# Battery rail transfer cart, 30 t

**Who needs it**
- Fabrication and press shops that move dies, weldments and machine frames between bays which no single crane covers.
- Forklifts and people cross the track, so nothing may trail behind the cart or lie live on the floor.

**Load and size**
- 30 t, spread over the deck or standing on a base of 1.2 x 0.8 m at its middle.
- Flat loading area of at least 4.4 x 2.2 m, at most 560 mm above the rail, with nothing standing proud.
- Whole cart within 5.7 x 2.8 m. At least 40 mm of clearance above the rail head, wheels excepted.
- Empty cart at most 7.5 t, lifted by the hall crane.

**Track**
- Existing level track: 38 kg/m rail, 134 mm high with a 68 mm head; inner gauge 1,435 mm, laid to 3 mm.
- A short acceptance track comes with each cart, with at least 3.5 m of travel.

**Duty**
- 48 V, to suit the site's chargers; traction rating 3.5 kW.
- At least 20 m/min with full load, for 3 hours of running per charge.
- Stops within 0.5 m from full speed, loaded.

**People**
- Driven by someone walking beside it. Can be stopped from either side.
- Stops by itself for obstacles and at the end of the track.
- Controls and charging stay reachable with a load on the deck.
- A dead cart can be towed away with nobody between the rails while it moves.

**Environment and standards**
- Indoors, with scale and grinding dust; control enclosure IP54.
- Battery ventilation to EN 62485-3.

**Volume and cost**
- 60 carts a year; factory cost aim EUR 30,000 each.

**Maker**
- A heavy fabrication firm with welding, machining, cutting, forming and paint shops. Its suppliers cover foundry work, forging, heat treatment, gears, plastics and electronics.

The designer's answer:

## What 30 t asks of four wheels

I estimate the empty cart at 6.8 t. Loaded, it weighs 36.8 t, or 361 kN: 90 kN on each wheel. Two load cases govern. A spread load bends the overhangs beyond the axles. A compact load bends the middle, where it stands on whatever covers the battery. I assume 1% rolling resistance, 3.6 kN, until a test gives better.

| Choice | Taken | Alternative, and why it loses |
|---|---|---|
| Frame height | 400 mm wheels inside box beams | Wheels under the frame: 560 − 400 − 12 deck − 20 gap leaves a 128 mm beam, which sags about 13 mm under the compact load |
| Drive | One motor in the middle, both wheels of one axle driven | One driven wheel pulls 0.75 m off centre and rubs the flanges; two motors need two controllers |
| Battery | Sealed lead cells | Lithium would save a few hundred kilograms out of 36.8 t, and costs more |
| Lifting | Windows in the side skirts | Fixed eyes on the deck stand proud |
| Controls | Drawer in the rear end | A box under the deck can't be reached beneath a load |

## Wheels inside the beams

Two welded box beams, 250 wide, stand over the rails. With their bottom flanges they reach 438 below the deck sheets. The compact load reaches them through cross beams 325 either side of the middle. That gives 73.6 kN × 1.275 m = 94 kN m per beam, 33 MPa and about 0.7 mm of sag.

The weak section is above each axle, where the webs are notched to 138 deep. The spread load and the cart's weight bring 36 kN/m × 0.9² / 2 = 14.6 kN m there. Top flange and web strips alone have 142 cm³, so the stress is about 100 MPa. Seat plates 25 thick reinforce the notch.

Each wheel runs between two spherical roller bearings in round cartridge housings. The housings go up into seats that are open below, so the load presses each against its arch and a complete wheel set can be lowered out. Shims behind the flanges set the wheel gauge. The wheel flanges have 7.5 mm of play a side, enough for a gauge laid to 3 mm.

## A battery under a deck that takes everything

Twenty-four 2 V cells stand in a tray between the axles, under a flush hatch. The hatch rests on two cross beams 650 apart. With all 30 t on it, each of its seven ribs takes 42 kN: 42 × 0.65 / 8 = 3.4 kN m. Rib and plate together have 31.5 cm³, hence about 110 MPa. Each cross beam then carries 147 kN from the seven ribs across 1,250, about 64 MPa.

Charging gas leaves through holes in beams and outriggers to the lifting windows. At their narrowest they add up to 154 cm², against the 111 cm² that the standard asks.

## One axle, driven from its middle

The motor gives 3,500 W / 157 rad/s = 22.3 N m. A 75:1 reducer at 92% efficiency and a 0.2 m wheel radius turn this into 7.7 kN at the rail, twice the assumed resistance. At 1,500 rpm the cart runs 25 m/min. The controller allows double the torque for starting, 15.4 kN. At a friction of 0.15 the loaded driven axle can hold 27 kN, so one driven axle is enough.

At that peak the reducer delivers 3,070 N m, against a rating of 3,500. Each coupling is rated at 4,000. The keys in the couplings are the next to check: 1,540 N m / 35 mm over 60 × 4.5 mm is 163 MPa. If one wheel loses its grip, the other side can see up to 325 MPa. That stays open: before release both figures have to be checked against the yield of key, shaft and hub, reversals included, and a second key added if they fail.

The reducer hangs midway between the rails, with an output on each side. Floating shafts with crowned gear couplings take up what misalignment is left after welding and machining. Its two pads are milled in the same setting as the bearing seats.

## Stopping, the end of the track, and a dead cart

The spring-applied brake gives 32 N m × 75 / 0.2 m = 12 kN. That slows 36.8 t at 0.33 m/s²: 0.27 m, plus 0.03 m while the brake closes. A striker beside the rail opens a limit switch 670 mm before the wheels meet their stops and holds it open from there on. The arm that carries this switch folds up for lifting, and a proximity sensor blocks travel toward that end until it is down again.

Four stop buttons sit in recesses in the sides, their heads just inside the deck's edge. A fifth is on the rear panel. Any stop cuts the drive and drops the brake.

For towing, a rigid drawbar is pinned in a jaw under the rear of the deck. A handle in the rear plate then locks the brake off through a cable, and a switch keeps the motor off meanwhile.

## A drawer for controls and cables

Controller, contactor, fuses and relays share a sheet-steel box, 670 x 420 x 160, on locking slides. Its panel carries the charging socket, isolator and reset. Pendant and radio transmitter park by magnets beside it. Two cable chains on a tray let the box come right out with its cables connected. A gasket under the cover, squeezed from 3 to 2 mm, is meant to keep dust out.

## Plate, bar and castings at 60 carts a year

Sixty carts don't repay press tools. Plates are laser cut, which adds slots and holes at little cost. Housings, at 480 a year, repay a foundry pattern.

| Family | Material | Process | What it asks of the shape |
|---|---|---|---|
| Deck, beams, ribs, skirts | S235, 8 to 25 thick | laser, weld | flat parts, corners cut back for welds |
| Cross beams | S235 channel | saw, drill | straight cuts |
| Bearing seats, drive pads | S235 | laser, mill after welding | stock, and room for the cutter |
| Wheels | 42CrMo4 | sand cast, mill, harden, grind | dished web, rounded roots |
| Shafts, sleeves | C45 | turn, grind | steps falling toward the ends |
| Housings, caps | ductile iron | sand cast, turn | round bodies |
| Cabinet, hoods, stop recesses | DC01, 1.5 to 2 | laser, bend, powder coat | constant thickness |
| Relay board | FR4 | circuit board | plug-in cables |

Motor, brake, reducer, couplings, bearings, seals, cells, slides, cable chains and switchgear are bought.

## Built upside down

1. The box beams are welded first. The deck sheets lie face down, are butt welded, and take ribs, cross beams, tray and beams.
2. Seats and drive pads are milled while the sides are open.
3. The four wheel sets are lowered in and bolted; then the side skirts are welded on and the cart painted.
4. Reducer with motor, floating shafts and fittings follow, then the cabinet.
5. The cart is turned onto its rails. Cells go in last, under the hatch.

In service, cells come out through the hatch and the controls through the rear. For a wheel set the cart must be lifted, and the outboard bolts leave about 300 mm for a wrench behind the skirt.

## Check against the brief

| Target | Verdict |
|---|---|
| 30 t, both cases | Met by calculation for static load: about 110 MPa at most in hatch and frame, where S235 yields at 225; fatigue of the welds round the notches has still to be worked out |
| Loading area, height | Met: 5.0 x 2.5 m, 500 mm above the rail, nothing proud; a 240 x 150 mm recess for the drawbar's pin lies at the rear edge, outside the 4.4 m |
| Envelope | Met: 5.13 x 2.50 m with hoods and parked pendant |
| Clearance 40 mm | Met: 50 mm, a few mm less under load |
| 7.5 t empty, crane lift | Estimated 6.8 t, to be weighed; the lift on slings is to be tested |
| Rail and gauge | Met: 7.5 mm of flange play a side, against 3 mm in the gauge |
| Acceptance travel 3.5 m | Missed: 4.0 m from stop to stop, but the limit switches leave 4.0 − 2 × 0.67 = 2.7 m under power. Rails 1 m longer, with stops and strikers 0.5 m further out at each end, would leave 3.66 m; the model doesn't have them yet, and the driven wheels' run on them has to be worked out |
| 48 V, 3.5 kW, 20 m/min | Met: 25 m/min. Whether the site's chargers suit sealed cells, and with them the 111 cm² of ventilation, is still to be asked of the buyer |
| 3 hours | To be tested: 3.6 kN takes about 40 A, so 120 of 300 Ah |
| Stop in 0.5 m | About 0.30 m calculated; to be tested |
| Driven from beside, stopped from either side | Met: pendant or radio, and two stop buttons a side |
| Nothing trailing or live on the floor | Met: the battery rides along, and letting go of the pendant stops the cart |
| Stops for obstacles | Missed: one photoelectric sensor an end, near the middle, can miss something at a corner, even a person crossing the track. Before release a safety laser scanner, tested in grinding dust, must replace it at each end and cover the cart's full width and more than its stopping distance. Its field, its wiring into the stop circuit and a place where switch arm and handsets don't block its view have to be worked out |
| Stops at the track's end | Missed: one switch an end, itself still to be tested, with no second limit and no buffer. Should that switch fail, the cart hits its stops at full speed and can throw its load, so before release each end needs buffers that stop it fully loaded, with the motor still pushing, and gently enough to keep the load in place. Their stroke, their force and their footing on cart and track have to be worked out, for 36.8 t at 0.42 m/s, or 3.2 kJ, and a push of up to 15.4 kN. The model still has neither these buffers nor the laser scanners |
| Controls and charging under load | Met: both are in the rear end, below the deck |
| Towing | Met from the rear end only: drawbar and brake release are set before the cart moves |
| IP54 | To be tested; motor and brake lie outside the cabinet, and their makers must first state their protection against scale and grinding dust |
| Ventilation | Met, 154 against 111 cm², if the site's chargers bear out the 111 |
| EUR 30,000 | Not costed; lead cells, one motor, a catalogue reducer and untooled plate serve it, while the laser scanners and buffers still to be added count against it |

design.py (build123d, millimetres) builds the pieces and their assembly, and ends with product, the parts list, where each made piece names the folder of its shop programs. Its other words: bodies: what moves as one, the first standing still; joins: how the copies of a body hold; joints: a tree, each at 0 in the pose drawn; after: joints that move first; holds_by: the pair that keeps a setting, or hand, or load; lifts_off: kept on by its weight, or free to be pulled out; stops: copies that meet at the end of a range; couples: gears, screws, belts and cables; cables: drawn only; order: each copy with the way it comes from, and how far; show: about six seconds of the product at work; stands: false if it is held, hung or bolted down; mounted: what a wall, door or bench holds; comes_out: pulls right out; carries: the load of its use; yearly: how many are made in a year; spec: the ratings, loads, sizes and flows of such a product; drives: what moves each axis; tools: tool points with their payload; unit: two parts of one bought reducer or screw. Part 1 of 4:

FILE: design.py
"""Battery rail transfer cart, 30 t: deck 5000 x 2500, one driven axle, 48 V."""

import math

from build123d import *


# ---- Track: 38 kg/m rail to GB 2585
GAUGE = 1435
RAIL_H, RAIL_HEAD, RAIL_FOOT, RAIL_WEB = 134, 68, 114, 13
RAIL_HEAD_H, RAIL_FOOT_H, RAIL_TOE, RAIL_CORNER = 39, 24, 9, 13
RAIL_X = (GAUGE + RAIL_HEAD) / 2
FLATTENING = 0.04  # wheel and rail head flatten under the cart's weight; here they overlap by as much
RAIL_L, TRAVEL = 9200, 2000  # length of the track and travel each way
CHOCK_H, CHOCK_L, CHOCK_W, CHOCK_NOSE = 70, 200, 100, 40  # wheel stops at the track's ends
STRIKER_H, STRIKER_W, STRIKER_T, STRIKER_END = 89, 60, 5, 820  # a striker holds a limit switch open right up to the wheel stop
STRIKER_RAMP, STRIKER_SLOPE = 60, 25  # length and angle of its lead-in
CHOCK_BOLT_Y, CHOCK_BOLT_Z = (80, 160), 60

# ---- Deck and skirts
DECK_L, DECK_W, DECK_T, DECK_H = 5000, 2500, 12, 500
SHEET_L, DECK_CORNER = DECK_L / 4, 3
DECK_Z = RAIL_H + DECK_H
UNDER = DECK_Z - DECK_T
LIP, SKIRT_H, SKIRT_T = 10, 328, 8
SIDE_X, END_Y = DECK_W / 2 - LIP, DECK_L / 2 - LIP  # outer faces of the skirts
INNER_X, INNER_Y = SIDE_X - SKIRT_T, END_Y - SKIRT_T
GRILLE_X, GRILLE_Z, GRILLE_RINGS, GRILLE_SLOT, GRILLE_BRIDGE, GRILLE_EYE = 1000, DECK_Z - 175, (24, 42), 8, 8, 18
PORT_D, PORT_PITCH, PORT_Z = 22, 592, DECK_Z - 60  # four open holes in each end plate
WINDOW_Y, WINDOW_Z, WINDOW_L, WINDOW_H, WINDOW_R = 1370, DECK_Z - 108, 180, 100, 15
HATCH_W, HATCH_L, HATCH_GAP, HATCH_R = 1180, 760, 1.5, 10  # a flush hatch over the battery, borne by two cross beams
HATCH_RIB_T, HATCH_RIB_H, HATCH_GUIDE, HATCH_EYE, HATCH_EYE_AT = 25, 60, (35, 50), 12, (560, 250)
POCKET_W, POCKET_L, POCKET_Y, POCKET_R = 240, 150, 2395, 10  # a recess in the deck keeps the head of a drawbar's pin below the load
TOW_L, TOW_HOLE, TOW_PIN_Y, TOW_MOUTH = 200, 32, 2410, (140, 60)  # the jaw beneath it, for a rigid drawbar with a 30 mm pin

# ---- Frame
PLATE, FLANGE_T, SOLE_T = 15, 20, 25  # webs and ribs, top flange, bottom flange
CLEARANCE = 50  # under the frame, above the rail
BEAM_X, BEAM_W, SOLE_W = 750, 250, 280
BEAM_IN, BEAM_OUT, BOX_W = BEAM_X - BEAM_W / 2, BEAM_X + BEAM_W / 2, BEAM_W - 2 * PLATE
WEB_H, WEB_END_H = UNDER - RAIL_H - CLEARANCE - SOLE_T, SKIRT_H - SOLE_T
WHEELBASE, WELL, WELL_WALL = 3200, 230, 240  # half the wheel well: in the bottom flange, and to its diaphragms
AXLE_Y = WHEELBASE / 2
BAY_Y, MID_Y, OUTER_Y = 325, 980, AXLE_Y + WELL_WALL  # backs of the cross beams
CHANNEL_H, CHANNEL_W, CHANNEL_T = 300, 90, 10  # JIS G 3192; its flanges, 12 to 19 thick with a root radius of 19, are drawn as thick as its web
COPE_L, COPE_H, COPE_R = 85, 22, 8  # in the ribs; with the snipe it clears that flange by 3, and its root
RIB_X, RIB_H, SNIPE = (-375, -125, 125, 375), 100, 20
STRINGER_X, STRINGER_H, SLOT_PLAY = 1080, 150, 0.5
OUTRIGGER_TIP, OUTRIGGER_ROOT = 240, CHANNEL_H
LIFT_EYE, LIFT_POST = (70, 90, 20), 30  # a 5 t round sling goes in at one half of a window, round the post and out at the other
NOTCH_W, NOTCH_UP = 320, 150  # in the webs, round the bearing housings
SEAT_L, SEAT_UP, SEAT_DOWN, SEAT_T, SEAT_D, SEAT_LEAD = 380, 255, 50, 25, 200, 5
SEAT_FACED, LAND_W, LAND_R, SEAT_SLOT = 150, 390, 45, 12.4  # the machined land ends 25 short of the nearest plate; width of the slot for the housing's dowel
SEAT_HOLES = [(x, y) for x in (-165, 165) for y in (170, 230)]  # for the screws that hold a seat plate on the mill
SHIM_T, SHIM_ARC = 3, (-15, 75)  # shims of 1 to 5 are chosen to set the wheel gauge and the couplings' gaps
VENT_Z, VENT_D, VENT_Y, WING_VENT_D, WING_VENT_X = DECK_Z - 69, 60, (-120, 0, 120), 70, 1160  # 154 cm2 from the battery bay to the lifting windows; EN 62485-3 asks 111
BED_W, BED_T, PAD_W, PAD_T, PAD_STOCK = 380, 20, 60, 10, 5  # the reducer stands on two pads, whose stock is faced off after welding
GROMMET_HOLE, GROMMET_BORE, GROMMET_D, GROMMET_LIP, GROMMET_BARB = 25, 19, 33, 3, 0.8
CROSSING_Y, CROSSING_Z = 2250, 430  # where the leads cross the main beams
TRUNK_X, MOTOR_HOLES = 570, (525, 480)
RIB_HOLE_Y, RIB_HOLE_Z = 2390, 585  # where the rear sensor's lead passes an end rib

# ---- Wheels and bearings. Along a shaft, sizes count outward from the wheel's middle
WHEEL_D, WHEEL_W, WHEEL_FLANGE_D, WHEEL_BORE, FLANGE_PLAY = 400, 130, 444, 100, 7.5  # play on each side, for a gauge laid to 3 mm
AXLE_Z = RAIL_H + WHEEL_D / 2
FLANGE_FACE = GAUGE / 2 - FLANGE_PLAY - BEAM_X
FLANGE_R, FLANGE_ROOT, FLANGE_TAPER, WHEEL_EDGE, LEAD = 10, 5, 10, 3, 1
DISH_IN, DISH_OUT, DISH_DEEP, DISH_SLOPE, DISH_R = 85, 160, 20, 8, 10
TOOLING_HOLE, WEB_HOLE_R, WEB_HOLES = 9, 122, 6  # for the screws that hold a wheel on the mill
BEARING_D, BEARING_OD, BEARING_W, BEARING_FLOAT = 90, 160, 40, 5  # 22218 to ISO 15
INNER_RING_D, RACE_R, ROLLER_GAP = 106, 73.5, 2
SEAT_FACE = BEAM_W / 2 + SEAT_T
HOUSING_D, HOUSING_NOSE, HOUSING_FLANGE_D, HOUSING_FLANGE_T, HOUSING_LIP = SEAT_D - 0.1, 54, 286, 22, 5
HOUSING_SHOULDER, HOUSING_MOUTH = 35, 114
HOUSING_BOLT, HOUSING_BOLT_R, HOUSING_BOLT_ANGLES = 20, 123, (0, 60, 120, 180)
LOCATED = SEAT_FACE - HOUSING_SHOULDER  # the inboard bearing lies against its shoulder
FLOATING = LOCATED + BEARING_FLOAT / 2
CAP_FACE = SEAT_FACE + HOUSING_FLANGE_T
CAP_SPIGOT = CAP_FACE - LOCATED - BEARING_W - BEARING_FLOAT
CAP_D, CAP_T, CAP_BOSS_D, CAP_H, CAP_ROOM_D, CAP_ROOM, CAP_MOUTH, CAP_DRAFT, CAP_FILLET = 200, 12, 150, 25, 140, 10, 84, 1, 3
CAP_BOLT, CAP_BOLT_R, CAP_BOLT_ANGLES, CAP_TAP, CAP_DRILL = 10, 90, (45, 135, 225, 315), 21, 27
NIPPLE_D, NIPPLE_R, NIPPLE_PITCH, NIPPLE_L, NIPPLE_AF = 10, 60, 1, 5.5, 11
NIPPLE_HEX, ELBOW_HEX, ELBOW_UP = 3, 14, 9  # straight and angled, to DIN 71412
WHEEL_SEAL, CAP_SEAL = (110, 130, 12), (80, 100, 10)  # shaft, bore and width to DIN 3760
SEAL_NOSE, SEAL_SLOPE = 104, 25  # a wheel seal's lip faces the wheel and lets spent grease out; it goes on over a cone of this small end and angle
NUT_D, NUT_W, NUT_PITCH, NUT_SLOT = 120, 16, 2, 10  # size 18 to ISO 2982
RELIEF_D, RELIEF_W, THREAD_L, UNDERHANG = 87, 5, 18, 2
JOURNAL_D, WHEEL_SEAT_D = BEARING_D + 0.02, WHEEL_BORE + 0.08  # m6 and s6
SLEEVE_BORE = BEARING_D + 0.1
HUB_BORE, HUB_L, HUB_SHOULDER = 70, 90, 205
HUB_SEAT_D = HUB_BORE + 0.02  # k6
# Keys to DIN 6885: width, height, length, depth in the shaft, depth in the hub
WHEEL_KEY, HUB_KEY = (28, 16, 100, 10, 6.4), (20, 12, 80, 7.5, 4.9)
MOTOR_KEY, BRAKE_KEY = (8, 7, 50, 4, 3.3), (8, 7, 20, 4, 3.3)

# ---- Drive
STAGES = ((4, 17, 65), (3, 17, 75), (2.5, 18, 80))  # module, pinion, wheel, from the axle to the motor
SHAFT_Y = [-sum(m * (a + b) / 2 for m, a, b in STAGES[:k]) for k in range(4)]
RATIO = math.prod(b / a for _, a, b in STAGES)
GEAR_X = ((5, 70), (-40, 0), (-75, -45))  # faces of the three meshes
CASE_W, CASE_WALL, CASE_R, CASE_BOSS = 190, 12, (148, 122), 12
CASE_JOURNALS, CASE_BOSS_D, CASE_FIN = (80, 50, 40, 45), (170, 120, 100, 100), 6
FOOT_Z, FOOT_T, FOOT_W, FOOT_EDGE = UNDER - RIB_H - BED_T - PAD_T - AXLE_Z, 25, 350, 25
FOOT_BOLT, FOOT_X, FOOT_Y = 16, 150, (135, -570)
DOWEL_D, DOWEL_L, DOWEL_X = 12, 40, 120
OUTPUT_SHOULDER, MOTOR_FACE = 125, 125
MOTOR_FLANGE_D, MOTOR_FLANGE_T, MOTOR_SPIGOT, MOTOR_PCD, MOTOR_BOLT = 250, 16, (180, 4), 215, 12  # IEC 60072 FF215
MOTOR_D, MOTOR_L, MOTOR_WALL, MOTOR_SHIELD, MOTOR_SHAFT, MOTOR_JOURNAL = 180, 330, 12, 25, (28, 60), 30
ARMATURE, COMMUTATOR = (110, 65, 205), (70, 245, 290)  # diameter, from, to
MOTOR_BOX, MOTOR_BOX_Z, MOTOR_ENTRY, MOTOR_ENTRY_UP = (90, 75, 100), 135, 45, 135
BRAKE_D, BRAKE_L, BRAKE_PCD, BRAKE_SLEEVE, BRAKE_BOLT = 148, 54.9, 132, 11, 6
BRAKE_DISC, BRAKE_PLATE, BRAKE_GAP, BRAKE_BORE, BRAKE_HUB = 10, 8, 0.3, 25, (42, 25)
RELEASE_ARM, RELEASE_BAR, RELEASE_PIVOT, RELEASE_STAY = 150, (12, 6), 42, -30  # the brake's hand release: lever, and the stay for its cable's sheath
RELEASE_X, RELEASE_GRIP = 330, (70, 16, 40)  # its pull handle in the rear plate: length, diameter, stand-off
COUPLING_D, COUPLING_T, COUPLING_PCD, COUPLING_BOLT, COUPLING_BOLTS, COUPLING_GAP = 210, 18, 180, 12, 6, 5
SLEEVE_D, SLEEVE_L, TEETH_D, TEETH_W, GEAR_HUB_D, RIGID_HUB_D, RIGID_SPIGOT, SPIGOT_BORE = 140, 75, 124, 20, 100, 110, 2, 112
JOINT_X = (OUTPUT_SHOULDER + HUB_L + COUPLING_GAP, BEAM_X - HUB_SHOULDER - HUB_L - COUPLING_GAP)
DRIVE_SHAFT_L, DRIVE_SHAFT_D = JOINT_X[1] - JOINT_X[0], 80
MOTOR_WATTS, MOTOR_RPM, EFFICIENCY, PAYLOAD_KG = 3500, 1500, 0.92, 30000

# ---- Battery
CELL, CELL_GAP, COLUMNS, ROWS = (171, 151, 330), 3, 6, 4
PACKER = (1040, 5, 342)  # sheets of 2 to 8 between the rows are chosen for cells of 149 to 153; they go in last, and pull out to free a cell
CELL_PAD = (1040, 10, 225)  # foam on the tray's sides gives 8 in all as the cells swell
CELL_PITCH = (CELL[0] + CELL_GAP, CELL[1] + PACKER[1])
POST_D, POST_H, POST_Y, POST_BOLT, POST_TAP = 20, 20, 38, 8, 15
LINK_T, LINK_BOW, LUG_L, LUG_D, LINK_FUSE = 3, 10, 40, 14, (50, 30, 16)
SHROUD_D, SHROUD_H, POLE_HEAD = 32, 12, (22, 9)  # rubber and plastic cover every post and screw
TRAY_T, TRAY_R, TRAY_H, DRAIN_D = 5, 6, 240, 15
TRAY_Z, TRAY_L = RAIL_H + CLEARANCE, COLUMNS * CELL_PITCH[0] + 2
CELL_TOP = TRAY_Z + TRAY_T + CELL[2]
CABLE_Z, BATTERY_X = CELL_TOP + POST_H + LUG_D / 2, (COLUMNS - 1) * CELL_PITCH[0] / 2

# ---- Fittings on the skirts. The rear end and the right side repeat the front and the left
HOOD_X, HOOD_Z, HOOD_W, HOOD_H, HOOD_DEEP, HOOD_SPAN, HOOD_T = -150, DECK_Z - 84, 60, 51, 62, 90, 1.5
HOOD_SCREWS = [(x, y) for x in (-39, 39) for y in (-18, 15)]
SENSOR, SENSOR_LENS, SENSOR_BOOT, SENSOR_SCREW_Y, SENSOR_TAP = (20, 44, 50), (14, 26, 2), (9, 14), 15, 10
LEAD_HOLE, LEAD_BORE, LEAD_GROMMET_D, SMALL_SCREW = 10, 5.5, 13, 4
STOP_Y, STOP_Z, BEZEL, BEZEL_SCREW = 2180, DECK_Z - 99, 100, 43
CUP_W, CUP_DEEP, CUP_PLAY, SHEET_T, CORNER_GAP = 72, 32, 2, 2, 0.3
ARM_X, ARM_Z, ARM_TILT, ARM_BOLT, ARM_BOLT_PITCH = -778, DECK_Z - 207, 12, 8, 102
ARM_LEG, ARM_T, ARM_TAIL, ARM_TIP = 30, 3, 117, 188
ARM_LEAD_AT = (-819, DECK_Z - 274)
SHOULDER, SHOULDER_HEAD, SHOULDER_THREAD = (10, 6), (16, 4), (2, 10)  # the arm's pivot: diameter and length; neck and tip
DISC, DISCS = (10.2, 20, 0.8, 1.35), 3  # DIN 2093 B, drawn free: bore, outside, thickness, height. Squeezed to 1 each, they press with 660 N
ARM_SENSOR, ARM_SENSOR_GAP, ARM_SENSOR_DROP, SENSOR_NUT = (18, 60, 1), 3, 30, (24, 4)  # M18 x 1, flush, 7 mm range: 3 from the lowered arm and 21 from the frame
SENSOR_BRACKET, BRACKET_BACK, BRACKET_SCREW, ARM_SENSOR_HOLE = (40, 40, 50), 28, (10, 25), 18.5  # width, foot and leg; set back from the end plate's face
FLANGE_TAP, FLANGE_DRILL = 12, 16
HANDSET_X, HANDSET_Z, PENDANT, TRANSMITTER, MAGNET = 1140, 480, (70, 200, 55), (60, 160, 40), (50, 10)  # they are parked at the rear corners, outside the rails
SWITCH, SWITCH_AT, SWITCH_SCREW, SWITCH_GLAND, SWITCH_HEAD = (62, 22, 24), 162, 14, (12, 22), 18
LEVER_L, LEVER_T, ROLLER = 22, 4, (12, 8)
SOUNDER_D, SOUNDER_H, SOUNDER_EAR = 104, 50, 64
STUD, STUD_COLLAR, STUD_NECK, STUD_HOLE, WASHER = (6, 16), (7.5, 1), 2, 8, (6.4, 12, 1.6)
JUNCTION, JUNCTION_Z, JUNCTION_EAR, JUNCTION_WALL = (160, 100, 60), 430, 62, 3
ENTRY_PITCH, ENTRY_UP, ENTRY, STRIP = 28, 25, (22, 14, 14), (50, 80, 30)
BUTTON_HOLE, BUTTON_D, BUTTON_PITCH, BUTTON_NECK = 22.3, 22, 1.5, 13  # IEC 60947-5-1
COLLAR, MUSHROOM, MUSHROOM_RISE, RING, BLOCK = (29.5, 11), (40, 19), 39, (29, 6), (30, 38, 45)

# ---- Control cabinet, a drawer in the rear end. Its sizes count from its underside at the end plate
CABINET_W, CABINET_DEEP, CABINET_H, CABINET_Z, CABINET_PLAY = 670, 420, 160, 340, 8
RIM_W, RIM_SCREW, GASKET_T, GASKET_GAP = 22, 12, 3, 2  # the cover squeezes its gasket by a third
COVER_SCREW_X = (0, 200, CABINET_W / 2 - RIM_SCREW)  # with the drawer out, a driver comes down beside the rear sensor's hood
WALL_H = CABINET_H - GASKET_GAP - SHEET_T
SLIDE_L, SLIDE_T, SLIDE_Z, SLIDE_RAILS, SLIDE_SCREWS = 457, 19.5, 132, (53, 30), (35, 215, 395)  # they open by their own length
SLIDE_SHIM_T = 5  # shims of 1 to 9 behind each slide take up the welded runners' scatter of 3
RUNNER_T, RUNNER_H, RUNNER_Z = 8, 120, 445
HANDLE_X, HANDLE_SPAN, HANDLE_D, HANDLE_RISE = 310, 100, 10, 40
PANEL_W, PANEL_H, PANEL_BOLT = 790, 190, 6
PANEL_SCREWS = [(x, z) for x in (-380, 380) for z in (-55, 55)]
COVER_SCREWS = [(math.copysign(COVER_SCREW_X[abs(i)], i), (CABINET_DEEP / 2 - RIM_SCREW) * j - CABINET_DEEP / 2) for i in range(-2, 3) for j in (-1, 0, 1) if j or abs(i) == 2]
CHASSIS, CHASSIS_Y, MODULE_SCREW, MODULE_FOOT, EAR = (620, 312, 6), -239, 5, 5, 20
CHASSIS_TOP = SHEET_T + CHASSIS[2]
CHASSIS_SCREWS = [(x, y) for x in (-175, 120) for y in (-380, -100)]
CHAIN_X, CHAIN_R, CHAIN_ROOM, CHAIN_SIZE, CHAIN_LINK, CHAIN_EAR = 180, 60, (225, 25), (241, 36), 30, (24, 6)  # two cable chains; width and height inside and outside
CHAIN_Y, CHAIN_Z = END_Y - CABINET_DEEP - 2 * CHAIN_LINK, UNDER - SKIRT_H + CHAIN_SIZE[1] / 2 + CHAIN_R  # the middle of their bend with the drawer shut, on the cart
CHAIN_RUN = 9 * CHAIN_LINK  # the lower run; the drawer's stroke takes 229 of it
CHAIN_BRACKET, CABLE_TRAY, CABLE_TRAY_Y, TRAY_SCREW, TIE_SLOT = (650, 65, 30), (1360, 450, 25), 2215, (660, 180), (20, 6)
POWER_Z, SIGNAL_Z, UPPER_Z, STUD_D, STUD_PITCH = 60, CHAIN_Z + CHAIN_R - CABINET_Z, 125, 16, 70
CONTROLLER_AT, CONTROLLER = (230, -285), (150, 120, 40)
FUSE_AT, FUSE = (15, -150), (100, 36, 35)
CONTACTOR_AT, CONTACTOR = (255, -150), (44, 60, 72)
BRANCH_AT, BRANCH = (50, -305), (70, 120, 35)
CONVERTER_AT, CONVERTER = (-28, -315), (70, 90, 38)
RECEIVER_AT, RECEIVER = (-245, -155), (110, 80, 42)
SAFETY_AT, SAFETY = (-135, -155), (45, 100, 75)
TERMINAL_X, TERMINAL_Y, SOCKET = {"minus": -60, "m1": -20, "m2": 20, "plus": 60}, -45, (26, 12, 8)  # on the controller
MODULE_SCREWS = [
    *[(CONTROLLER_AT[0] + s * (CONTROLLER[0] - EAR) / 2, CONTROLLER_AT[1] + e * (CONTROLLER[1] + EAR) / 2) for s in (-1, 1) for e in (-1, 1)],
    *[(x, y + e * (size[1] + EAR) / 2) for e in (-1, 1)
      for (x, y), size in ((FUSE_AT, FUSE), (CONTACTOR_AT, CONTACTOR), (BRANCH_AT, BRANCH), (CONVERTER_AT, CONVERTER), (RECEIVER_AT, RECEIVER), (SAFETY_AT, SAFETY))],
]
BOARD, BOARD_AT, BOARD_EDGE, BOARD_HOLE, STANDOFF, STANDOFF_SCREW = (220, 150, 1.6), (-197, -305), 6, 3.2, (5.5, 10, 5), 3
BOARD_SCREWS = [(s * (BOARD[0] / 2 - BOARD_EDGE), e * (BOARD[1] / 2 - BOARD_EDGE)) for s in (-1, 0, 1) for e in (-1, 1)]
PLUG_PITCH, PLUG_W, PLUG_H = 5.08, 8.6, 24
PLUG_ROWS = {  # ways, and place along the row
    -58: {"left": (6, -84), "trunk": (10, -38), "right": (6, 8), "limit": (4, 44), "sensor": (4, 80)},
    -30: {"brake": (4, 90)},
    36: {"pendant": (8, -78), "station": (8, -30), "panel": (10, 24), "charge": (2, 66), "supply": (2, 90)},
    58: {"radio": (10, -74), "loop": (6, -27), "safety": (6, 10), "controller": (8, 52), "contactor": (4, 89)},
}
PLUGS = {name: (ways, x, y) for y, row in PLUG_ROWS.items() for name, (ways, x) in row.items()}
PLUG_NAMES = {2: "Two-way plug", 4: "Four-way plug", 6: "Six-way plug", 8: "Eight-way plug", 10: "Ten-way plug"}
PANEL_X = {"stop": 260, "speed": 210, "gauge": 170, "lamp": 130, "reset": 90, "key": 50, "station": -185, "pendant": -225, "aerial": -265}
PENDANT_PLUG = (24, 35)
ISOLATOR_X, ISOLATOR, ISOLATOR_STUD, ISOLATOR_SCREW, ISOLATOR_TAP, ISOLATOR_STEM = -50, (90, 66, 60), 18, 35, 12, (12, 30)
ISOLATOR_OUT = FUSE_AT[0] - STUD_PITCH / 2
ISOLATOR_IN = 2 * ISOLATOR_X - ISOLATOR_OUT
GLAND_D, GLAND_PITCH, GLAND_HOLE, GLAND_BORE, GLAND_AF, GLAND_H, GLAND_NECK, GLAND_NUT = 20, 1.5, 20.5, 13.8, 25, 27, 9, 6
GLAND_X = {  # in one row, in line with the chains
    "plus": ISOLATOR_IN, **{name: CONTROLLER_AT[0] + TERMINAL_X[name] for name in ("minus", "m1", "m2")},
    **{name: BOARD_AT[0] + PLUGS[name][1] for name in ("left", "trunk", "right", "limit", "sensor")}, "brake": 130,
}
GLANDS = [(x, SIGNAL_Z) for x in GLAND_X.values()]
CHARGE_X, CHARGE_SOCKET, CHARGE_BEHIND, CHARGE_FLANGE, CHARGE_SCREW, CHARGE_PIN, CHARGE_CAP = -125, (36, 56, 25), 40, (46, 100), 40, 14, 6  # in the panel, where no load covers it
CLINCH_HOLE, CLINCH = 6.4, (8.7, 2, 0.9)

CLEAR = {3: 3.4, 4: 4.5, 5: 5.5, 6: 6.6, 8: 9, 10: 11, 12: 13.5, 16: 17.5, 20: 22}  # clearance holes to ISO 273
PITCH = {3: 0.5, 4: 0.7, 5: 0.8, 6: 1, 8: 1.25, 10: 1.5, 12: 1.75, 16: 2, 20: 2.5}
HEX_HEAD = {6: (10, 4), 8: (13, 5.3), 10: (16, 6.4), 12: (18, 7.5), 16: (24, 10), 20: (30, 12.5)}
NUT_H = {6: 5.2, 20: 18}
ROUND_HEAD = {"pan": {3: (5.6, 2.4), 4: (8, 3.1), 5: (9.5, 3.7)}, "button": {5: (9.5, 2.75), 6: (10.5, 3.3), 8: (14, 4.4)}, "cap": {6: (10, 6), 12: (18, 12)}}

BASE = (Align.CENTER, Align.CENTER, Align.MIN)
HANG, STAND = (Align.CENTER, Align.MAX), (Align.CENTER, Align.MIN)
BOTH = (-1, 1)


def polar(radius, angles):
    return [(radius * math.cos(math.radians(a)), radius * math.sin(math.radians(a))) for a in angles]


HOUSING_BOLTS = polar(HOUSING_BOLT_R, HOUSING_BOLT_ANGLES)
CAP_BOLTS = polar(CAP_BOLT_R, CAP_BOLT_ANGLES)
WHEEL_HOLES = polar(WEB_HOLE_R, range(0, 360, 360 // WEB_HOLES))
COUPLING_HOLES = polar(COUPLING_PCD / 2, range(0, 360, 360 // COUPLING_BOLTS))
MOTOR_BOLTS = polar(MOTOR_PCD / 2, (45, 135, 225, 315))
BRAKE_BOLTS = polar(BRAKE_PCD / 2, (90, 210, 330))
FOOT_BOLTS = [(s * FOOT_X, y) for s in BOTH for y in FOOT_Y]
DOWELS = [(-s * DOWEL_X, y) for s, y in zip(BOTH, FOOT_Y)]
BEZEL_SCREWS = [(s * BEZEL_SCREW, e * BEZEL_SCREW) for s in BOTH for e in BOTH]
HATCH_EYES = [(s * HATCH_EYE_AT[0], e * HATCH_EYE_AT[1]) for s in BOTH for e in BOTH]
DRAINS = [(s * 2 * CELL_PITCH[0], e * CELL_PITCH[1] / 2) for s in BOTH for e in BOTH]
HOUSING_DOWEL = (0, HOUSING_BOLT_R)


def rods(d, low, high, at=((0, 0),)):
    """Round bars along z, to add or to take away."""
    with BuildPart() as bars:
        with Locations(*[(x, y, low) for x, y in at]):
            Cylinder(d / 2, high - low, align=BASE)
    return bars.part


def half_section(*corners, broken=(), rounded=()):
    """A section in r and z to revolve. broken and rounded: (size, numbers of the corners)."""
    with BuildSketch() as section:
        Polygon(*corners, align=None)
        for finish, sizes in ((chamfer, broken), (fillet, rounded)):
            for size, numbers in sizes:
                finish([section.vertices().sort_by_distance((*corners[n], 0))[0] for n in numbers], size)
    return Plane.XZ * section.sketch


def folded(plane, thickness, radius, *corners):
    """The section of a bent sheet, given by the corners of its middle line."""
    with BuildSketch() as section:
        with BuildLine():
            FilletPolyline(*corners, radius=radius + thickness / 2)
        trace(line_width=thickness)
    return plane * section.sketch


def hexagon(across, low, high):
    with BuildPart() as prism:
        with BuildSketch(Plane.XY.offset(low)):
            RegularPolygon(across / 2, 6, major_radius=False)
        extrude(amount=high - low)
    return prism.part


def shaft_keyway(key, d, middle):
    """The pocket for a key, on the +y side of a shaft along z."""
    width, height, length, depth, _ = key
    with BuildPart() as pocket:
        with BuildSketch(Plane((0, d / 2 - depth, middle), x_dir=(0, 0, 1), z_dir=(0, 1, 0))):
            SlotOverall(length, width)
        extrude(amount=height)
    return pocket.part


def hub_keyway(key, d, low, high):
    with BuildPart() as groove:
        with Locations((0, 0, low)):
            Box(key[0], d / 2 + key[4], high - low, align=(Align.CENTER, Align.MIN, Align.MIN))
    return groove.part


# ---- Deck and skirts. An upright plate hangs from y = 0, the deck's underside.


def make_deck_sheet(pocket=False):
    """An end quarter of the deck; its free edge is at +y."""
    with BuildPart() as sheet:
        with BuildSketch() as outline:
            Rectangle(DECK_W, SHEET_L)
            fillet(outline.vertices().group_by(Axis.Y)[-1], DECK_CORNER)
            if pocket:
                with Locations((0, POCKET_Y - 1.5 * SHEET_L)):
                    RectangleRounded(POCKET_W, POCKET_L, POCKET_R, mode=Mode.SUBTRACT)
        extrude(amount=DECK_T)
    return sheet.part


def make_front_deck_sheet():
    return make_deck_sheet()


def make_rear_deck_sheet():
    return make_deck_sheet(pocket=True)


def make_middle_deck_sheet():
    with BuildPart() as sheet:
        with BuildSketch():
            Rectangle(DECK_W, SHEET_L, align=STAND)
            RectangleRounded(HATCH_W, HATCH_L, HATCH_R, mode=Mode.SUBTRACT)
        extrude(amount=DECK_T)
    return sheet.part


def make_hatch():
    with BuildPart() as hatch:
        with BuildSketch():
            RectangleRounded(HATCH_W - 2 * HATCH_GAP, HATCH_L - 2 * HATCH_GAP, HATCH_R)
            with Locations(*HATCH_EYES):  # tapped for lifting eyes, outside the tray, and closed by flush screws
                Circle(HATCH_EYE / 2, mode=Mode.SUBTRACT)
        extrude(amount=DECK_T)
    return hatch.part


def make_hatch_rib():
    """It lies between two columns of cells; its sloping ends guide the hatch between the cross beams."""
    end, (run, rise) = BAY_Y - HATCH_GAP, HATCH_GUIDE
    with BuildPart() as rib:
        with BuildSketch():
            Polygon((0, 0), (0, -HATCH_RIB_H), (end - run, -HATCH_RIB_H), (end, rise - HATCH_RIB_H), (end, 0), align=None)
            mirror(about=Plane.YZ)
        extrude(amount=HATCH_RIB_T)
    return rib.part


def make_tow_plate():
    """Two space the middle end ribs and butt on the rear plate at y = 0; the upper one is the floor of the deck's recess."""
    with BuildPart() as plate:
        with BuildSketch():
            Rectangle(RIB_X[2] - RIB_X[1] - PLATE, TOW_L, align=HANG)
            with Locations((0, TOW_PIN_Y - INNER_Y)):
                Circle(TOW_HOLE / 2, mode=Mode.SUBTRACT)
        extrude(amount=FLANGE_T)
    return plate.part


SKIRT_SCREWS = [(e * STOP_Y + x, STOP_Z - UNDER + y) for e in BOTH for x, y in BEZEL_SCREWS]
END_SCREWS = [(HOOD_X + x, HOOD_Z - UNDER + y) for x, y in HOOD_SCREWS]
SENSOR_SCREWS = [(HOOD_X, HOOD_Z - UNDER + e * SENSOR_SCREW_Y) for e in BOTH]
ARM_BOLTS = [(ARM_X, ARM_Z - UNDER - k * ARM_BOLT_PITCH) for k in (0, 1)]
CABINET_MIDDLE = CABINET_Z + CABINET_H / 2
RELEASE_HOLE = (-RELEASE_X, CABLE_Z - UNDER)
CABINET_BOLTS = [(x, CABINET_MIDDLE - UNDER + z) for x, z in PANEL_SCREWS]


def make_side_skirt():
    with BuildPart() as skirt:
        with BuildSketch():
            Rectangle(2 * INNER_Y, SKIRT_H, align=HANG)
            with Locations(*[(e * WINDOW_Y, WINDOW_Z - UNDER) for e in BOTH]):
                RectangleRounded(WINDOW_L, WINDOW_H, WINDOW_R, mode=Mode.SUBTRACT)
            with Locations(*[(e * STOP_Y, STOP_Z - UNDER) for e in BOTH]):
                RectangleRounded(CUP_W + 2 * CUP_PLAY, CUP_W + 2 * CUP_PLAY, 2 * CUP_PLAY, mode=Mode.SUBTRACT)
            with Locations(*SKIRT_SCREWS):
                Circle(SMALL_SCREW / 2, mode=Mode.SUBTRACT)
        extrude(amount=SKIRT_T)
    return skirt.part


def end_plate_outline():
    """What both end plates have: grilles, four holes, and the holes for sensor, hood and switch arm."""
    with BuildSketch() as grille:
        Circle(GRILLE_EYE / 2)
        for radius in GRILLE_RINGS:
            gap = math.degrees(math.asin((GRILLE_BRIDGE + GRILLE_SLOT) / 2 / radius))
            for start in range(0, 360, 90):
                with BuildLine(mode=Mode.PRIVATE):
                    arc = CenterArc((0, 0), radius, start + gap, 90 - 2 * gap)
                SlotArc(arc, GRILLE_SLOT)
    with BuildSketch() as outline:
        Rectangle(2 * SIDE_X, SKIRT_H, align=HANG)
        with Locations(*[(s * GRILLE_X, GRILLE_Z - UNDER) for s in BOTH]):
            add(grille.sketch, mode=Mode.SUBTRACT)
        with Locations((0, PORT_Z - UNDER)), GridLocations(PORT_PITCH, 0, 4, 1):
            Circle(PORT_D / 2, mode=Mode.SUBTRACT)
        for d, places in ((SMALL_SCREW, END_SCREWS), (CLEAR[SMALL_SCREW], SENSOR_SCREWS), (ARM_BOLT, ARM_BOLTS), (LEAD_HOLE, [(x, z - UNDER) for x, z in ((HOOD_X, HOOD_Z), ARM_LEAD_AT)])):
            with Locations(*places):
                Circle(d / 2, mode=Mode.SUBTRACT)
    return outline.sketch


def make_front_plate():
    with BuildPart() as plate:
        extrude(end_plate_outline(), amount=SKIRT_T)
    return plate.part


def make_rear_plate():
    with BuildPart() as plate:
        extrude(end_plate_outline(), amount=SKIRT_T)
        with BuildSketch():  # the cabinet slides in here, under the drawbar's mouth and the brake's release handle
            with Locations((0, CABINET_MIDDLE - UNDER)):
                RectangleRounded(CABINET_W + 2 * (SLIDE_T + SLIDE_SHIM_T), CABINET_H + 2 * CABINET_PLAY, CABINET_PLAY)
            with Locations((0, -FLANGE_T)):
                RectangleRounded(*TOW_MOUTH, POCKET_R, align=HANG)
            with Locations(RELEASE_HOLE):
                Circle(BUTTON_HOLE / 2)
        extrude(amount=SKIRT_T, mode=Mode.SUBTRACT)
        add(rods(PANEL_BOLT, 0, SKIRT_T, CABINET_BOLTS), mode=Mode.SUBTRACT)
    return plate.part


# ---- Frame

VENTS = [(y, VENT_Z - UNDER) for y in VENT_Y]


def make_beam_web():
    """Deep between the axles, shallow beyond them, notched for the bearing housings."""
    near, far, top = AXLE_Y - NOTCH_W / 2, AXLE_Y + NOTCH_W / 2, AXLE_Z + NOTCH_UP - UNDER
    with BuildPart() as web:
        with BuildSketch() as outline:
            Polygon((0, 0), (0, -WEB_H), (AXLE_Y - WELL, -WEB_H), (near, AXLE_Z - SEAT_DOWN - UNDER), (near, top), (far, top), (far, -WEB_END_H), (INNER_Y, -WEB_END_H), (INNER_Y, 0), align=None)
            fillet(outline.vertices().filter_by_position(Axis.Y, top - 1, top + 1), 2 * SNIPE)
            with Locations((CROSSING_Y, CROSSING_Z - UNDER)):
                Circle(GROMMET_HOLE / 2, mode=Mode.SUBTRACT)
            mirror(about=Plane.YZ)
            with Locations(*VENTS):
                Circle(VENT_D / 2, mode=Mode.SUBTRACT)
        extrude(amount=PLATE)
    return web.part


def flat_plate(width, length, thickness):
    with BuildPart() as plate:
        Box(width, length, thickness, align=BASE)
    return plate.part


END_FLANGE_L = INNER_Y - AXLE_Y - WELL
END_FLANGE_Y = INNER_Y - END_FLANGE_L / 2
BRACKET_SCREWS = [(s * BRACKET_SCREW[0], -BRACKET_SCREW[1]) for s in BOTH]
TRAY_SCREWS = [(s * TRAY_SCREW[0], e * TRAY_SCREW[1]) for s in BOTH for e in BOTH]
FLANGE_SCREWS = [*[(x - ARM_X - BEAM_X, y + END_Y - BRACKET_BACK - END_FLANGE_Y) for x, y in BRACKET_SCREWS],
                 *[(x - math.copysign(BEAM_X, x), y + CABLE_TRAY_Y - END_FLANGE_Y) for x, y in TRAY_SCREWS]]


def make_top_flange():
    return flat_plate(BOX_W, 2 * INNER_Y, FLANGE_T)


def make_bottom_flange():
    return flat_plate(SOLE_W, 2 * (AXLE_Y - WELL), SOLE_T)


def make_end_flange():
    """Tapped from below for a sensor's bracket and the cable tray, all four alike; its outer end is at +y."""
    with BuildPart() as flange:
        add(flat_plate(SOLE_W, END_FLANGE_L, SOLE_T))
        add(rods(MODULE_SCREW, 0, FLANGE_TAP, FLANGE_SCREWS), mode=Mode.SUBTRACT)
        add(rods(MODULE_SCREW - PITCH[MODULE_SCREW], 0, FLANGE_DRILL, FLANGE_SCREWS), mode=Mode.SUBTRACT)
    return flange.part


def make_diaphragm(height=WEB_H):
    """Its sniped corners clear the long welds and vent the box."""
    with BuildPart() as diaphragm:
        with BuildSketch() as outline:
            Rectangle(BOX_W, height - FLANGE_T, align=HANG)
            chamfer(outline.vertices(), SNIPE)
        extrude(amount=PLATE)
    return diaphragm.part


def make_end_diaphragm():
    return make_diaphragm(WEB_END_H)


def seat_outline(stock=0):
    with BuildSketch() as outline:
        with Locations((0, SEAT_UP)):
            Rectangle(SEAT_L, SEAT_UP + SEAT_DOWN, align=HANG)
        fillet(outline.vertices(), SNIPE)
        Circle(SEAT_D / 2 - stock, mode=Mode.SUBTRACT)
        Rectangle(SEAT_D - 2 * stock, SEAT_DOWN, align=HANG, mode=Mode.SUBTRACT)
        chamfer(outline.vertices().group_by(Axis.Y)[0].sort_by(Axis.X)[1:3], SEAT_LEAD + stock)
    return outline.sketch


SEAT_SLOT_END = HOUSING_BOLT_R + LEAD


def make_seat_plate():
    """The housing goes up into the open seat and bears on its arch; the slot in the crown clocks it by its dowel."""
    with BuildPart() as plate:
        extrude(seat_outline(), amount=SEAT_T)
        with BuildSketch():
            SlotCenterToCenter(2 * SEAT_SLOT_END, SEAT_SLOT, rotation=90)
            with Locations(*HOUSING_BOLTS):
                Circle(HOUSING_BOLT / 2)
            with Locations(*SEAT_HOLES):
                Circle(TOOLING_HOLE / 2)
        extrude(amount=SEAT_T, mode=Mode.SUBTRACT)
        with BuildSketch(Plane.XY.offset(SEAT_T)):
            RectangleRounded(LAND_W, 2 * SEAT_FACED, LAND_R)
        extrude(amount=-SHIM_T, mode=Mode.SUBTRACT)
    return plate.part


def make_housing_shim():
    """Two lie behind each housing's flange; they slide in from the sides."""
    with BuildPart() as shim:
        with BuildSketch() as outline:
            Circle(HOUSING_FLANGE_D / 2)
            Circle(SEAT_D / 2 + LEAD, mode=Mode.SUBTRACT)
            Polygon((0, 0), *polar(HOUSING_FLANGE_D, SHIM_ARC), align=None, mode=Mode.INTERSECT)
            fillet(outline.vertices(), SHIM_T)
            with Locations(*HOUSING_BOLTS[:2]):
                Circle(CLEAR[HOUSING_BOLT] / 2, mode=Mode.SUBTRACT)
        extrude(amount=SHIM_T)
    return shim.part


CROSS_HOLES = [s * x for s in BOTH for x in (BATTERY_X, TRUNK_X)]
BEAM_GLANDS = [*CROSS_HOLES, *MOTOR_HOLES, RELEASE_X]


def make_cross_beam(holes=CROSS_HOLES, d=GROMMET_HOLE):
    """A channel along x with its back on y = 0."""
    with BuildPart() as beam:
        with BuildSketch(Plane.YZ):
            Rectangle(CHANNEL_W, CHANNEL_H, align=(Align.MIN, Align.CENTER))
            with Locations((CHANNEL_T, 0)):
                Rectangle(CHANNEL_W, CHANNEL_H - 2 * CHANNEL_T, align=(Align.MIN, Align.CENTER), mode=Mode.SUBTRACT)
        extrude(amount=BEAM_IN, both=True)
        with BuildSketch(Plane.XZ):
            with Locations(*[(x, CABLE_Z - UNDER + CHANNEL_H / 2) for x in holes]):
                Circle(d / 2)
        extrude(amount=-CHANNEL_T, mode=Mode.SUBTRACT)
    return beam.part


def make_drive_cross_beam():
    """Tapped for the glands that grip the cables ahead of their loops."""
    return make_cross_beam(BEAM_GLANDS, GLAND_D)


SLIDE_HOLES = [(-x, 0) for x in SLIDE_SCREWS]
RUNNER_UP = CABINET_Z + SLIDE_Z - RUNNER_Z
RUNNER_HOLES = [(x, RUNNER_UP) for x, _ in SLIDE_HOLES]


def make_runner():
    """It hangs from an end rib, butts on the rear plate at x = 0, and carries a slide of the cabinet."""
    with BuildPart() as runner:
        with BuildSketch():
            Rectangle(SLIDE_L, RUNNER_H, align=(Align.MAX, Align.MIN))
        extrude(amount=RUNNER_T)
        add(rods(MODULE_SCREW, 0, RUNNER_T, RUNNER_HOLES), mode=Mode.SUBTRACT)
    return runner.part


def make_slide_shim():
    with BuildPart() as shim:
        with BuildSketch():
            Rectangle(SLIDE_L, SLIDE_RAILS[0], align=(Align.MAX, Align.CENTER))
            with Locations(*SLIDE_HOLES):
                Circle(CLEAR[PANEL_BOLT] / 2, mode=Mode.SUBTRACT)
        extrude(amount=SLIDE_SHIM_T)
    return shim.part


def deck_rib(length, coped=(), holes=()):
    """A rib from x = 0; coped: the ends that reach into a channel and butt on its web."""
    with BuildPart() as rib:
        with BuildSketch() as outline:
            Rectangle(length, RIB_H, align=(Align.MIN, Align.MAX))
            for x in coped:
                with Locations((x, 0)):
                    RectangleRounded(2 * COPE_L, 2 * COPE_H, COPE_R, mode=Mode.SUBTRACT)
                chamfer(outline.vertices().sort_by_distance((x, -COPE_H, 0))[0], SNIPE)
            for hole in holes:
                with Locations(hole):
                    Circle(GROMMET_HOLE / 2, mode=Mode.SUBTRACT)
        extrude(amount=PLATE)
    return rib.part


def make_middle_rib():
    length = MID_Y - BAY_Y - 2 * CHANNEL_T
    return deck_rib(length, (0, length))


def make_axle_rib():
    return deck_rib(OUTER_Y - MID_Y)


def make_end_rib():
    start = OUTER_Y + CHANNEL_T
    return deck_rib(INNER_Y - start, (0,), [(RIB_HOLE_Y - start, RIB_HOLE_Z - UNDER)])


def make_stringer():
    with BuildPart() as stringer:
        with BuildSketch():
            Rectangle(2 * INNER_Y, STRINGER_H, align=HANG)
            with Locations(*VENTS):
                Circle(VENT_D / 2, mode=Mode.SUBTRACT)
        extrude(amount=PLATE)
    return stringer.part


def outrigger_outline():
    """From the beam's web at x = 0 to the skirt, slotted over the stringer."""
    reach = INNER_X - BEAM_OUT
    with BuildSketch() as outline:
        Polygon((0, -SNIPE), (0, -OUTRIGGER_ROOT), (reach, -OUTRIGGER_TIP), (reach, -SNIPE), (reach - SNIPE, 0), (SNIPE, 0), align=None)
        with Locations((STRINGER_X - BEAM_OUT, 0)):
            Rectangle(PLATE + SLOT_PLAY, STRINGER_H, align=HANG, mode=Mode.SUBTRACT)
    return outline.sketch


def make_outrigger():
    with BuildPart() as outrigger:
        extrude(outrigger_outline(), amount=PLATE)
        add(rods(WING_VENT_D, 0, PLATE, [(WING_VENT_X - BEAM_OUT, VENT_Z - UNDER)]), mode=Mode.SUBTRACT)
    return outrigger.part


def make_lifting_plate():
    """Its outer edge is the post that divides a window. The sling wears a sleeve where it passes the deck's edge."""
    with BuildPart() as plate:
        extrude(outrigger_outline(), amount=FLANGE_T)
        with BuildSketch():
            with Locations((INNER_X - BEAM_OUT - LIFT_POST, WINDOW_Z - UNDER)):
                RectangleRounded(*LIFT_EYE, align=(Align.MAX, Align.CENTER))
        extrude(amount=FLANGE_T, mode=Mode.SUBTRACT)
    return plate.part


def make_drive_bed():
    """Its origin lies on its underside, over the driven axle."""
    with BuildPart() as bed:
        with BuildSketch():
            with Locations((0, OUTER_Y - AXLE_Y)):
                Rectangle(BED_W, OUTER_Y - MID_Y, align=HANG)
        extrude(amount=BED_T)
        add(rods(FOOT_BOLT, 0, BED_T, FOOT_BOLTS), mode=Mode.SUBTRACT)
        add(rods(DOWEL_D, 0, BED_T, DOWELS), mode=Mode.SUBTRACT)
    return bed.part


PAD_BOLTS, PAD_DOWEL = [(s * FOOT_X, 0) for s in BOTH], (-DOWEL_X, 0)


def make_drive_pad():
    """z = 0 is welded to the bed. The dowel's hole is reamed through the reducer's foot once the drive is lined up."""
    with BuildPart() as pad:
        add(flat_plate(FOOT_W, PAD_W, PAD_T))
        add(rods(CLEAR[FOOT_BOLT], 0, PAD_T, PAD_BOLTS), mode=Mode.SUBTRACT)
        add(rods(DOWEL_D, 0, PAD_T, [PAD_DOWEL]), mode=Mode.SUBTRACT)
    return pad.part


def make_battery_tray():
    side, floor = BAY_Y - TRAY_T / 2, TRAY_T / 2
    with BuildPart() as tray:
        extrude(folded(Plane.YZ, TRAY_T, TRAY_R, (-side, TRAY_H), (-side, floor), (side, floor), (side, TRAY_H)), amount=TRAY_L / 2, both=True)
        add(rods(DRAIN_D, 0, TRAY_T, DRAINS), mode=Mode.SUBTRACT)
    return tray.part


def make_tray_end():
    return flat_plate(2 * BAY_Y, TRAY_H, TRAY_T)


def make_cell_packer():
    return flat_plate(*PACKER)


def make_cell_pad():
    return flat_plate(*CELL_PAD)


# ---- Wheel sets


def dish(side):
    """The cast recess in one face of a wheel."""
    face, floor = side * WHEEL_W / 2, side * (WHEEL_W / 2 - DISH_DEEP)
    return [(DISH_IN, face), (DISH_IN + DISH_SLOPE, floor), (DISH_OUT - DISH_SLOPE, floor), (DISH_OUT, face)]


FLANGE_TIP = FLANGE_FACE - (WHEEL_FLANGE_D - WHEEL_D) / 2 * math.tan(math.radians(FLANGE_TAPER))


def wheel_section():
    bore, tread, flange, half = WHEEL_BORE / 2, WHEEL_D / 2, WHEEL_FLANGE_D / 2, WHEEL_W / 2
    return half_section((bore, -half), *dish(-1), (flange, -half), (flange, FLANGE_TIP), (tread, FLANGE_FACE), (tread, half), *dish(1)[::-1], (bore, half),
                        broken=[(LEAD, (0, 13)), (WHEEL_EDGE, (5, 8))], rounded=[(FLANGE_R, (6,)), (FLANGE_ROOT, (7,)), (DISH_R, (2, 3, 10, 11))])


def make_idle_wheel():
    with BuildPart() as wheel:
        revolve(wheel_section(), axis=Axis.Z)
        add(rods(TOOLING_HOLE, -WHEEL_W / 2, WHEEL_W / 2, WHEEL_HOLES), mode=Mode.SUBTRACT)
    return wheel.part


def make_driven_wheel():
    with BuildPart() as wheel:
        add(make_idle_wheel())
        add(hub_keyway(WHEEL_KEY, WHEEL_BORE, -WHEEL_W / 2, WHEEL_W / 2), mode=Mode.SUBTRACT)
    return wheel.part


OUTER_RELIEF, INNER_RELIEF = FLOATING + BEARING_W - UNDERHANG, -(LOCATED + BEARING_W - UNDERHANG)
OUTER_END, INNER_END, DRIVEN_END = OUTER_RELIEF + RELIEF_W + THREAD_L, INNER_RELIEF - RELIEF_W - THREAD_L, -HUB_SHOULDER - HUB_L
WHEEL_SEAT_END = WHEEL_W / 2 - UNDERHANG
# Each step of a shaft: its diameter, and where it ends
IDLE_STEPS = [(BEARING_D, INNER_RELIEF), (JOURNAL_D, -LOCATED), (WHEEL_SEAL[0], -WHEEL_W / 2), (WHEEL_SEAT_D, WHEEL_SEAT_END), (JOURNAL_D, OUTER_RELIEF), (BEARING_D, OUTER_END)]
DRIVEN_STEPS = [(HUB_SEAT_D, -HUB_SHOULDER), (CAP_SEAL[0], INNER_END), *IDLE_STEPS]
DRIVE_SHAFT_STEPS = [(HUB_SEAT_D, HUB_L - DRIVE_SHAFT_L / 2), (DRIVE_SHAFT_D, DRIVE_SHAFT_L / 2 - HUB_L), (HUB_SEAT_D, DRIVE_SHAFT_L / 2)]
RELIEFS = [(INNER_RELIEF - RELIEF_W, INNER_RELIEF), (OUTER_RELIEF, OUTER_RELIEF + RELIEF_W)]
THREAD_LEAD = 1.5

def stepped(start, steps):
    """The section of a stepped shaft, with a lead-in on each step."""
    corners, leads = [(0, start)], []
    for (d, end), begin in zip(steps, [start] + [z for _, z in steps]):
        corners += [(d / 2, begin), (d / 2, end)]
    corners.append((0, steps[-1][1]))
    for n in range(1, len(corners) - 1):
        beside = corners[n - 1] if n % 2 else corners[n + 1]
        if corners[n][0] - beside[0] > THREAD_LEAD:
            leads.append(n)
    threads = [n for n in leads if corners[n][0] == BEARING_D / 2]
    return half_section(*corners, broken=[(size, some) for size, some in ((THREAD_LEAD, threads), (LEAD, [n for n in leads if n not in threads])) if some])


def seal_cone_length(d):
    return (d - SEAL_NOSE) / 2 / math.tan(math.radians(SEAL_SLOPE))


def seal_cone(end, way):
    """What is turned off a wheel seal's track, which runs up or down from z = end."""
    d = WHEEL_SEAL[0] + 2 * LEAD
    return half_section((SEAL_NOSE / 2, end), (d / 2, end), (d / 2, end + way * seal_cone_length(d)))


def wheel_shaft(start, steps):
    with BuildPart() as shaft:
        revolve(stepped(start, steps), axis=Axis.Z)
        revolve(seal_cone(-LOCATED, 1), axis=Axis.Z, mode=Mode.SUBTRACT)
        for low, high in RELIEFS:  # run-outs of the lock nuts' threads
            revolve(half_section((RELIEF_D / 2, low), (BEARING_D, low), (BEARING_D, high), (RELIEF_D / 2, high)), axis=Axis.Z, mode=Mode.SUBTRACT)
    return shaft.part


def make_idle_shaft():
    return wheel_shaft(INNER_END, IDLE_STEPS)


def make_driven_shaft():
    with BuildPart() as shaft:
        add(wheel_shaft(DRIVEN_END, DRIVEN_STEPS))
        add(shaft_keyway(WHEEL_KEY, WHEEL_BORE, 0), mode=Mode.SUBTRACT)
        add(shaft_keyway(HUB_KEY, HUB_BORE, DRIVEN_END + HUB_L / 2), mode=Mode.SUBTRACT)
    return shaft.part


def make_drive_shaft():
    with BuildPart() as shaft:
        revolve(stepped(-DRIVE_SHAFT_L / 2, DRIVE_SHAFT_STEPS), axis=Axis.Z)
        for e in BOTH:
            add(shaft_keyway(HUB_KEY, HUB_BORE, e * (DRIVE_SHAFT_L - HUB_L) / 2), mode=Mode.SUBTRACT)
    return shaft.part


SPACER_L = FLOATING - WHEEL_W / 2


def make_spacer_sleeve():
    """Between wheel and outboard bearing, with its cone toward the bearing; the seal runs on it."""
    bore, outside = SLEEVE_BORE / 2, WHEEL_SEAL[0] / 2
    with BuildPart() as sleeve:
        revolve(half_section((bore, 0), (outside, 0), (outside, SPACER_L), (bore, SPACER_L), broken=[(LEAD, range(4))]), axis=Axis.Z)
        revolve(seal_cone(SPACER_L, -1), axis=Axis.Z, mode=Mode.SUBTRACT)
    return sleeve.part


def make_bearing_housing():
    """z = 0 bears on the shims. The bore is H7 for the bearing, the smaller one H8 for the seal."""
    nose, lip, seal, bore, body, flange = -HOUSING_NOSE, HOUSING_LIP - HOUSING_NOSE, WHEEL_SEAL[1] / 2, BEARING_OD / 2, HOUSING_D / 2, HOUSING_FLANGE_D / 2
    with BuildPart() as housing:
        revolve(half_section((HOUSING_MOUTH / 2, nose), (body, nose), (body, 0), (flange, 0), (flange, HOUSING_FLANGE_T), (bore, HOUSING_FLANGE_T),
                             (bore, -HOUSING_SHOULDER), (seal, -HOUSING_SHOULDER), (seal, lip), (HOUSING_MOUTH / 2, lip),
                             broken=[(WHEEL_EDGE, (1,)), (LEAD, (3, 4, 5, 7))]), axis=Axis.Z)
        add(rods(CLEAR[HOUSING_BOLT], 0, HOUSING_FLANGE_T, HOUSING_BOLTS), mode=Mode.SUBTRACT)
        add(rods(DOWEL_D, 0, HOUSING_FLANGE_T, [HOUSING_DOWEL]), mode=Mode.SUBTRACT)
        add(rods(CAP_BOLT, HOUSING_FLANGE_T - CAP_TAP, HOUSING_FLANGE_T, CAP_BOLTS), mode=Mode.SUBTRACT)
        add(rods(CAP_BOLT - PITCH[CAP_BOLT], HOUSING_FLANGE_T - CAP_DRILL, HOUSING_FLANGE_T, CAP_BOLTS), mode=Mode.SUBTRACT)
    return housing.part


CAP_SPIGOT_D, CAP_SEAL_FLOOR = BEARING_OD - 0.1, CAP_ROOM + CAP_SEAL[2] + 1


def bearing_cap(middle, leads=()):
    """z = 0 bears on the housing; middle: the section from the room for the lock nut to the boss's face."""
    spigot, room = CAP_SPIGOT_D / 2, CAP_ROOM_D / 2
    with BuildPart() as cap:
        revolve(half_section((CAP_BOSS_D / 2, CAP_H), (CAP_BOSS_D / 2, CAP_T), (CAP_D / 2, CAP_T), (CAP_D / 2, 0), (spigot, 0), (spigot, -CAP_SPIGOT), (room, -CAP_SPIGOT), (room - CAP_DRAFT, CAP_ROOM), *middle,
                             broken=[(LEAD, (0, 2, 5, *leads))], rounded=[(CAP_FILLET, (7,))]), axis=Axis.Z)
        add(rods(CLEAR[CAP_BOLT], 0, CAP_T, CAP_BOLTS), mode=Mode.SUBTRACT)
        add(rods(NIPPLE_D, CAP_ROOM, CAP_H, [(0, -NIPPLE_R)]), mode=Mode.SUBTRACT)
    return cap.part


def make_blind_cap():
    return bearing_cap([(0, CAP_ROOM), (0, CAP_H)])


def make_open_cap():
    seal, mouth = CAP_SEAL[1] / 2, CAP_MOUTH / 2
    return bearing_cap([(seal, CAP_ROOM), (seal, CAP_SEAL_FLOOR), (mouth, CAP_SEAL_FLOOR), (mouth, CAP_H)], leads=(8,))


def make_bearing_outer_ring():
    with BuildPart() as ring:
        Cylinder(BEARING_OD / 2, BEARING_W)
        chamfer(ring.edges().filter_by(GeomType.CIRCLE), 2 * LEAD)
        Sphere(RACE_R, mode=Mode.SUBTRACT)
    return ring.part


def make_bearing_inner_ring():
    # Each of its two rows of rollers is drawn as one ring
    with BuildPart() as ring:
        Sphere(RACE_R - 0.04)
        with Locations(*[(0, 0, e * (BEARING_W + ROLLER_GAP) / 4 - e * ROLLER_GAP / 2) for e in BOTH]):
            Cylinder(RACE_R, BEARING_W / 2 - 1.5 * ROLLER_GAP, mode=Mode.INTERSECT)
        Cylinder(INNER_RING_D / 2, BEARING_W)
        Cylinder(BEARING_D / 2, BEARING_W, mode=Mode.SUBTRACT)
        chamfer(ring.edges().filter_by(GeomType.CIRCLE).sort_by(SortBy.RADIUS)[:2], 2 * LEAD)
    return ring.part


def make_locating_ring():
    with BuildPart() as ring:
        Cylinder(CAP_SPIGOT_D / 2, BEARING_FLOAT, align=BASE)
        Cylinder(RACE_R, BEARING_FLOAT, align=BASE, mode=Mode.SUBTRACT)
    return ring.part


def make_lock_nut():
    with BuildPart() as nut:
        revolve(half_section((BEARING_D / 2, 0), (NUT_D / 2, 0), (NUT_D / 2, NUT_W), (BEARING_D / 2, NUT_W), broken=[(NUT_SLOT / 2 + 1, (1,))]), axis=Axis.Z)
        with PolarLocations(NUT_D / 2, 4):
            Box(NUT_SLOT - 2, NUT_SLOT, NUT_W, align=BASE, mode=Mode.SUBTRACT)
    return nut.part


def make_seal(size):
    """A lip seal to DIN 3760, open toward +z."""
    r, h, w = size[0] / 2, (size[1] - size[0]) / 2, size[2]
    section = [(0.22, 0), (0.93, 0), (1, 0.1), (1, 1), (0.75, 1), (0.75, 0.28), (0.35, 0.28), (0.35, 0.95), (0.2, 0.95), (0, 0.72), (0.2, 0.28)]
    with BuildPart() as seal:
        revolve(half_section(*[(r + a * h, b * w) for a, b in section]), axis=Axis.Z)
    return seal.part


def make_grease_nipple(angled=False):
    """The angled one faces down, where a coupling leaves no room for the gun."""
    foot = Plane.XZ.offset(NIPPLE_AF / 2).shift_origin((0, -NIPPLE_AF / 2, ELBOW_UP)) if angled else Plane.XY.offset(NIPPLE_HEX)
    with BuildPart() as nipple:
        add(rods(NIPPLE_D, -NIPPLE_L, 0))
        add(hexagon(NIPPLE_AF, 0, ELBOW_HEX if angled else NIPPLE_HEX))
        revolve(foot * half_section((0, 0), (3, 0), (2.45, 1.4), (2.45, 2.8), (3.25, 3.8), (3.25, 4.9), (1.6, 7.5), (0, 7.5)), axis=Axis(foot.origin, foot.z_dir))
    return nipple.part


def make_key(key):
    with BuildPart() as bar:
        with BuildSketch():
            SlotOverall(key[2], key[0])
        extrude(amount=key[1])
    return bar.part


# ---- Drive. Reducer parts lie along z, with the motor toward -x and the feet toward +y.


def reducer_outline(inset=0):
    big, small = CASE_R[0] - inset, CASE_R[1] - inset
    with BuildSketch() as outline:
        Circle(big)
        with Locations((SHAFT_Y[3], 0)):
            Circle(small)
        Polygon((0, -big), (0, big), (SHAFT_Y[3], small), (SHAFT_Y[3], -small), align=None)
    return outline.sketch
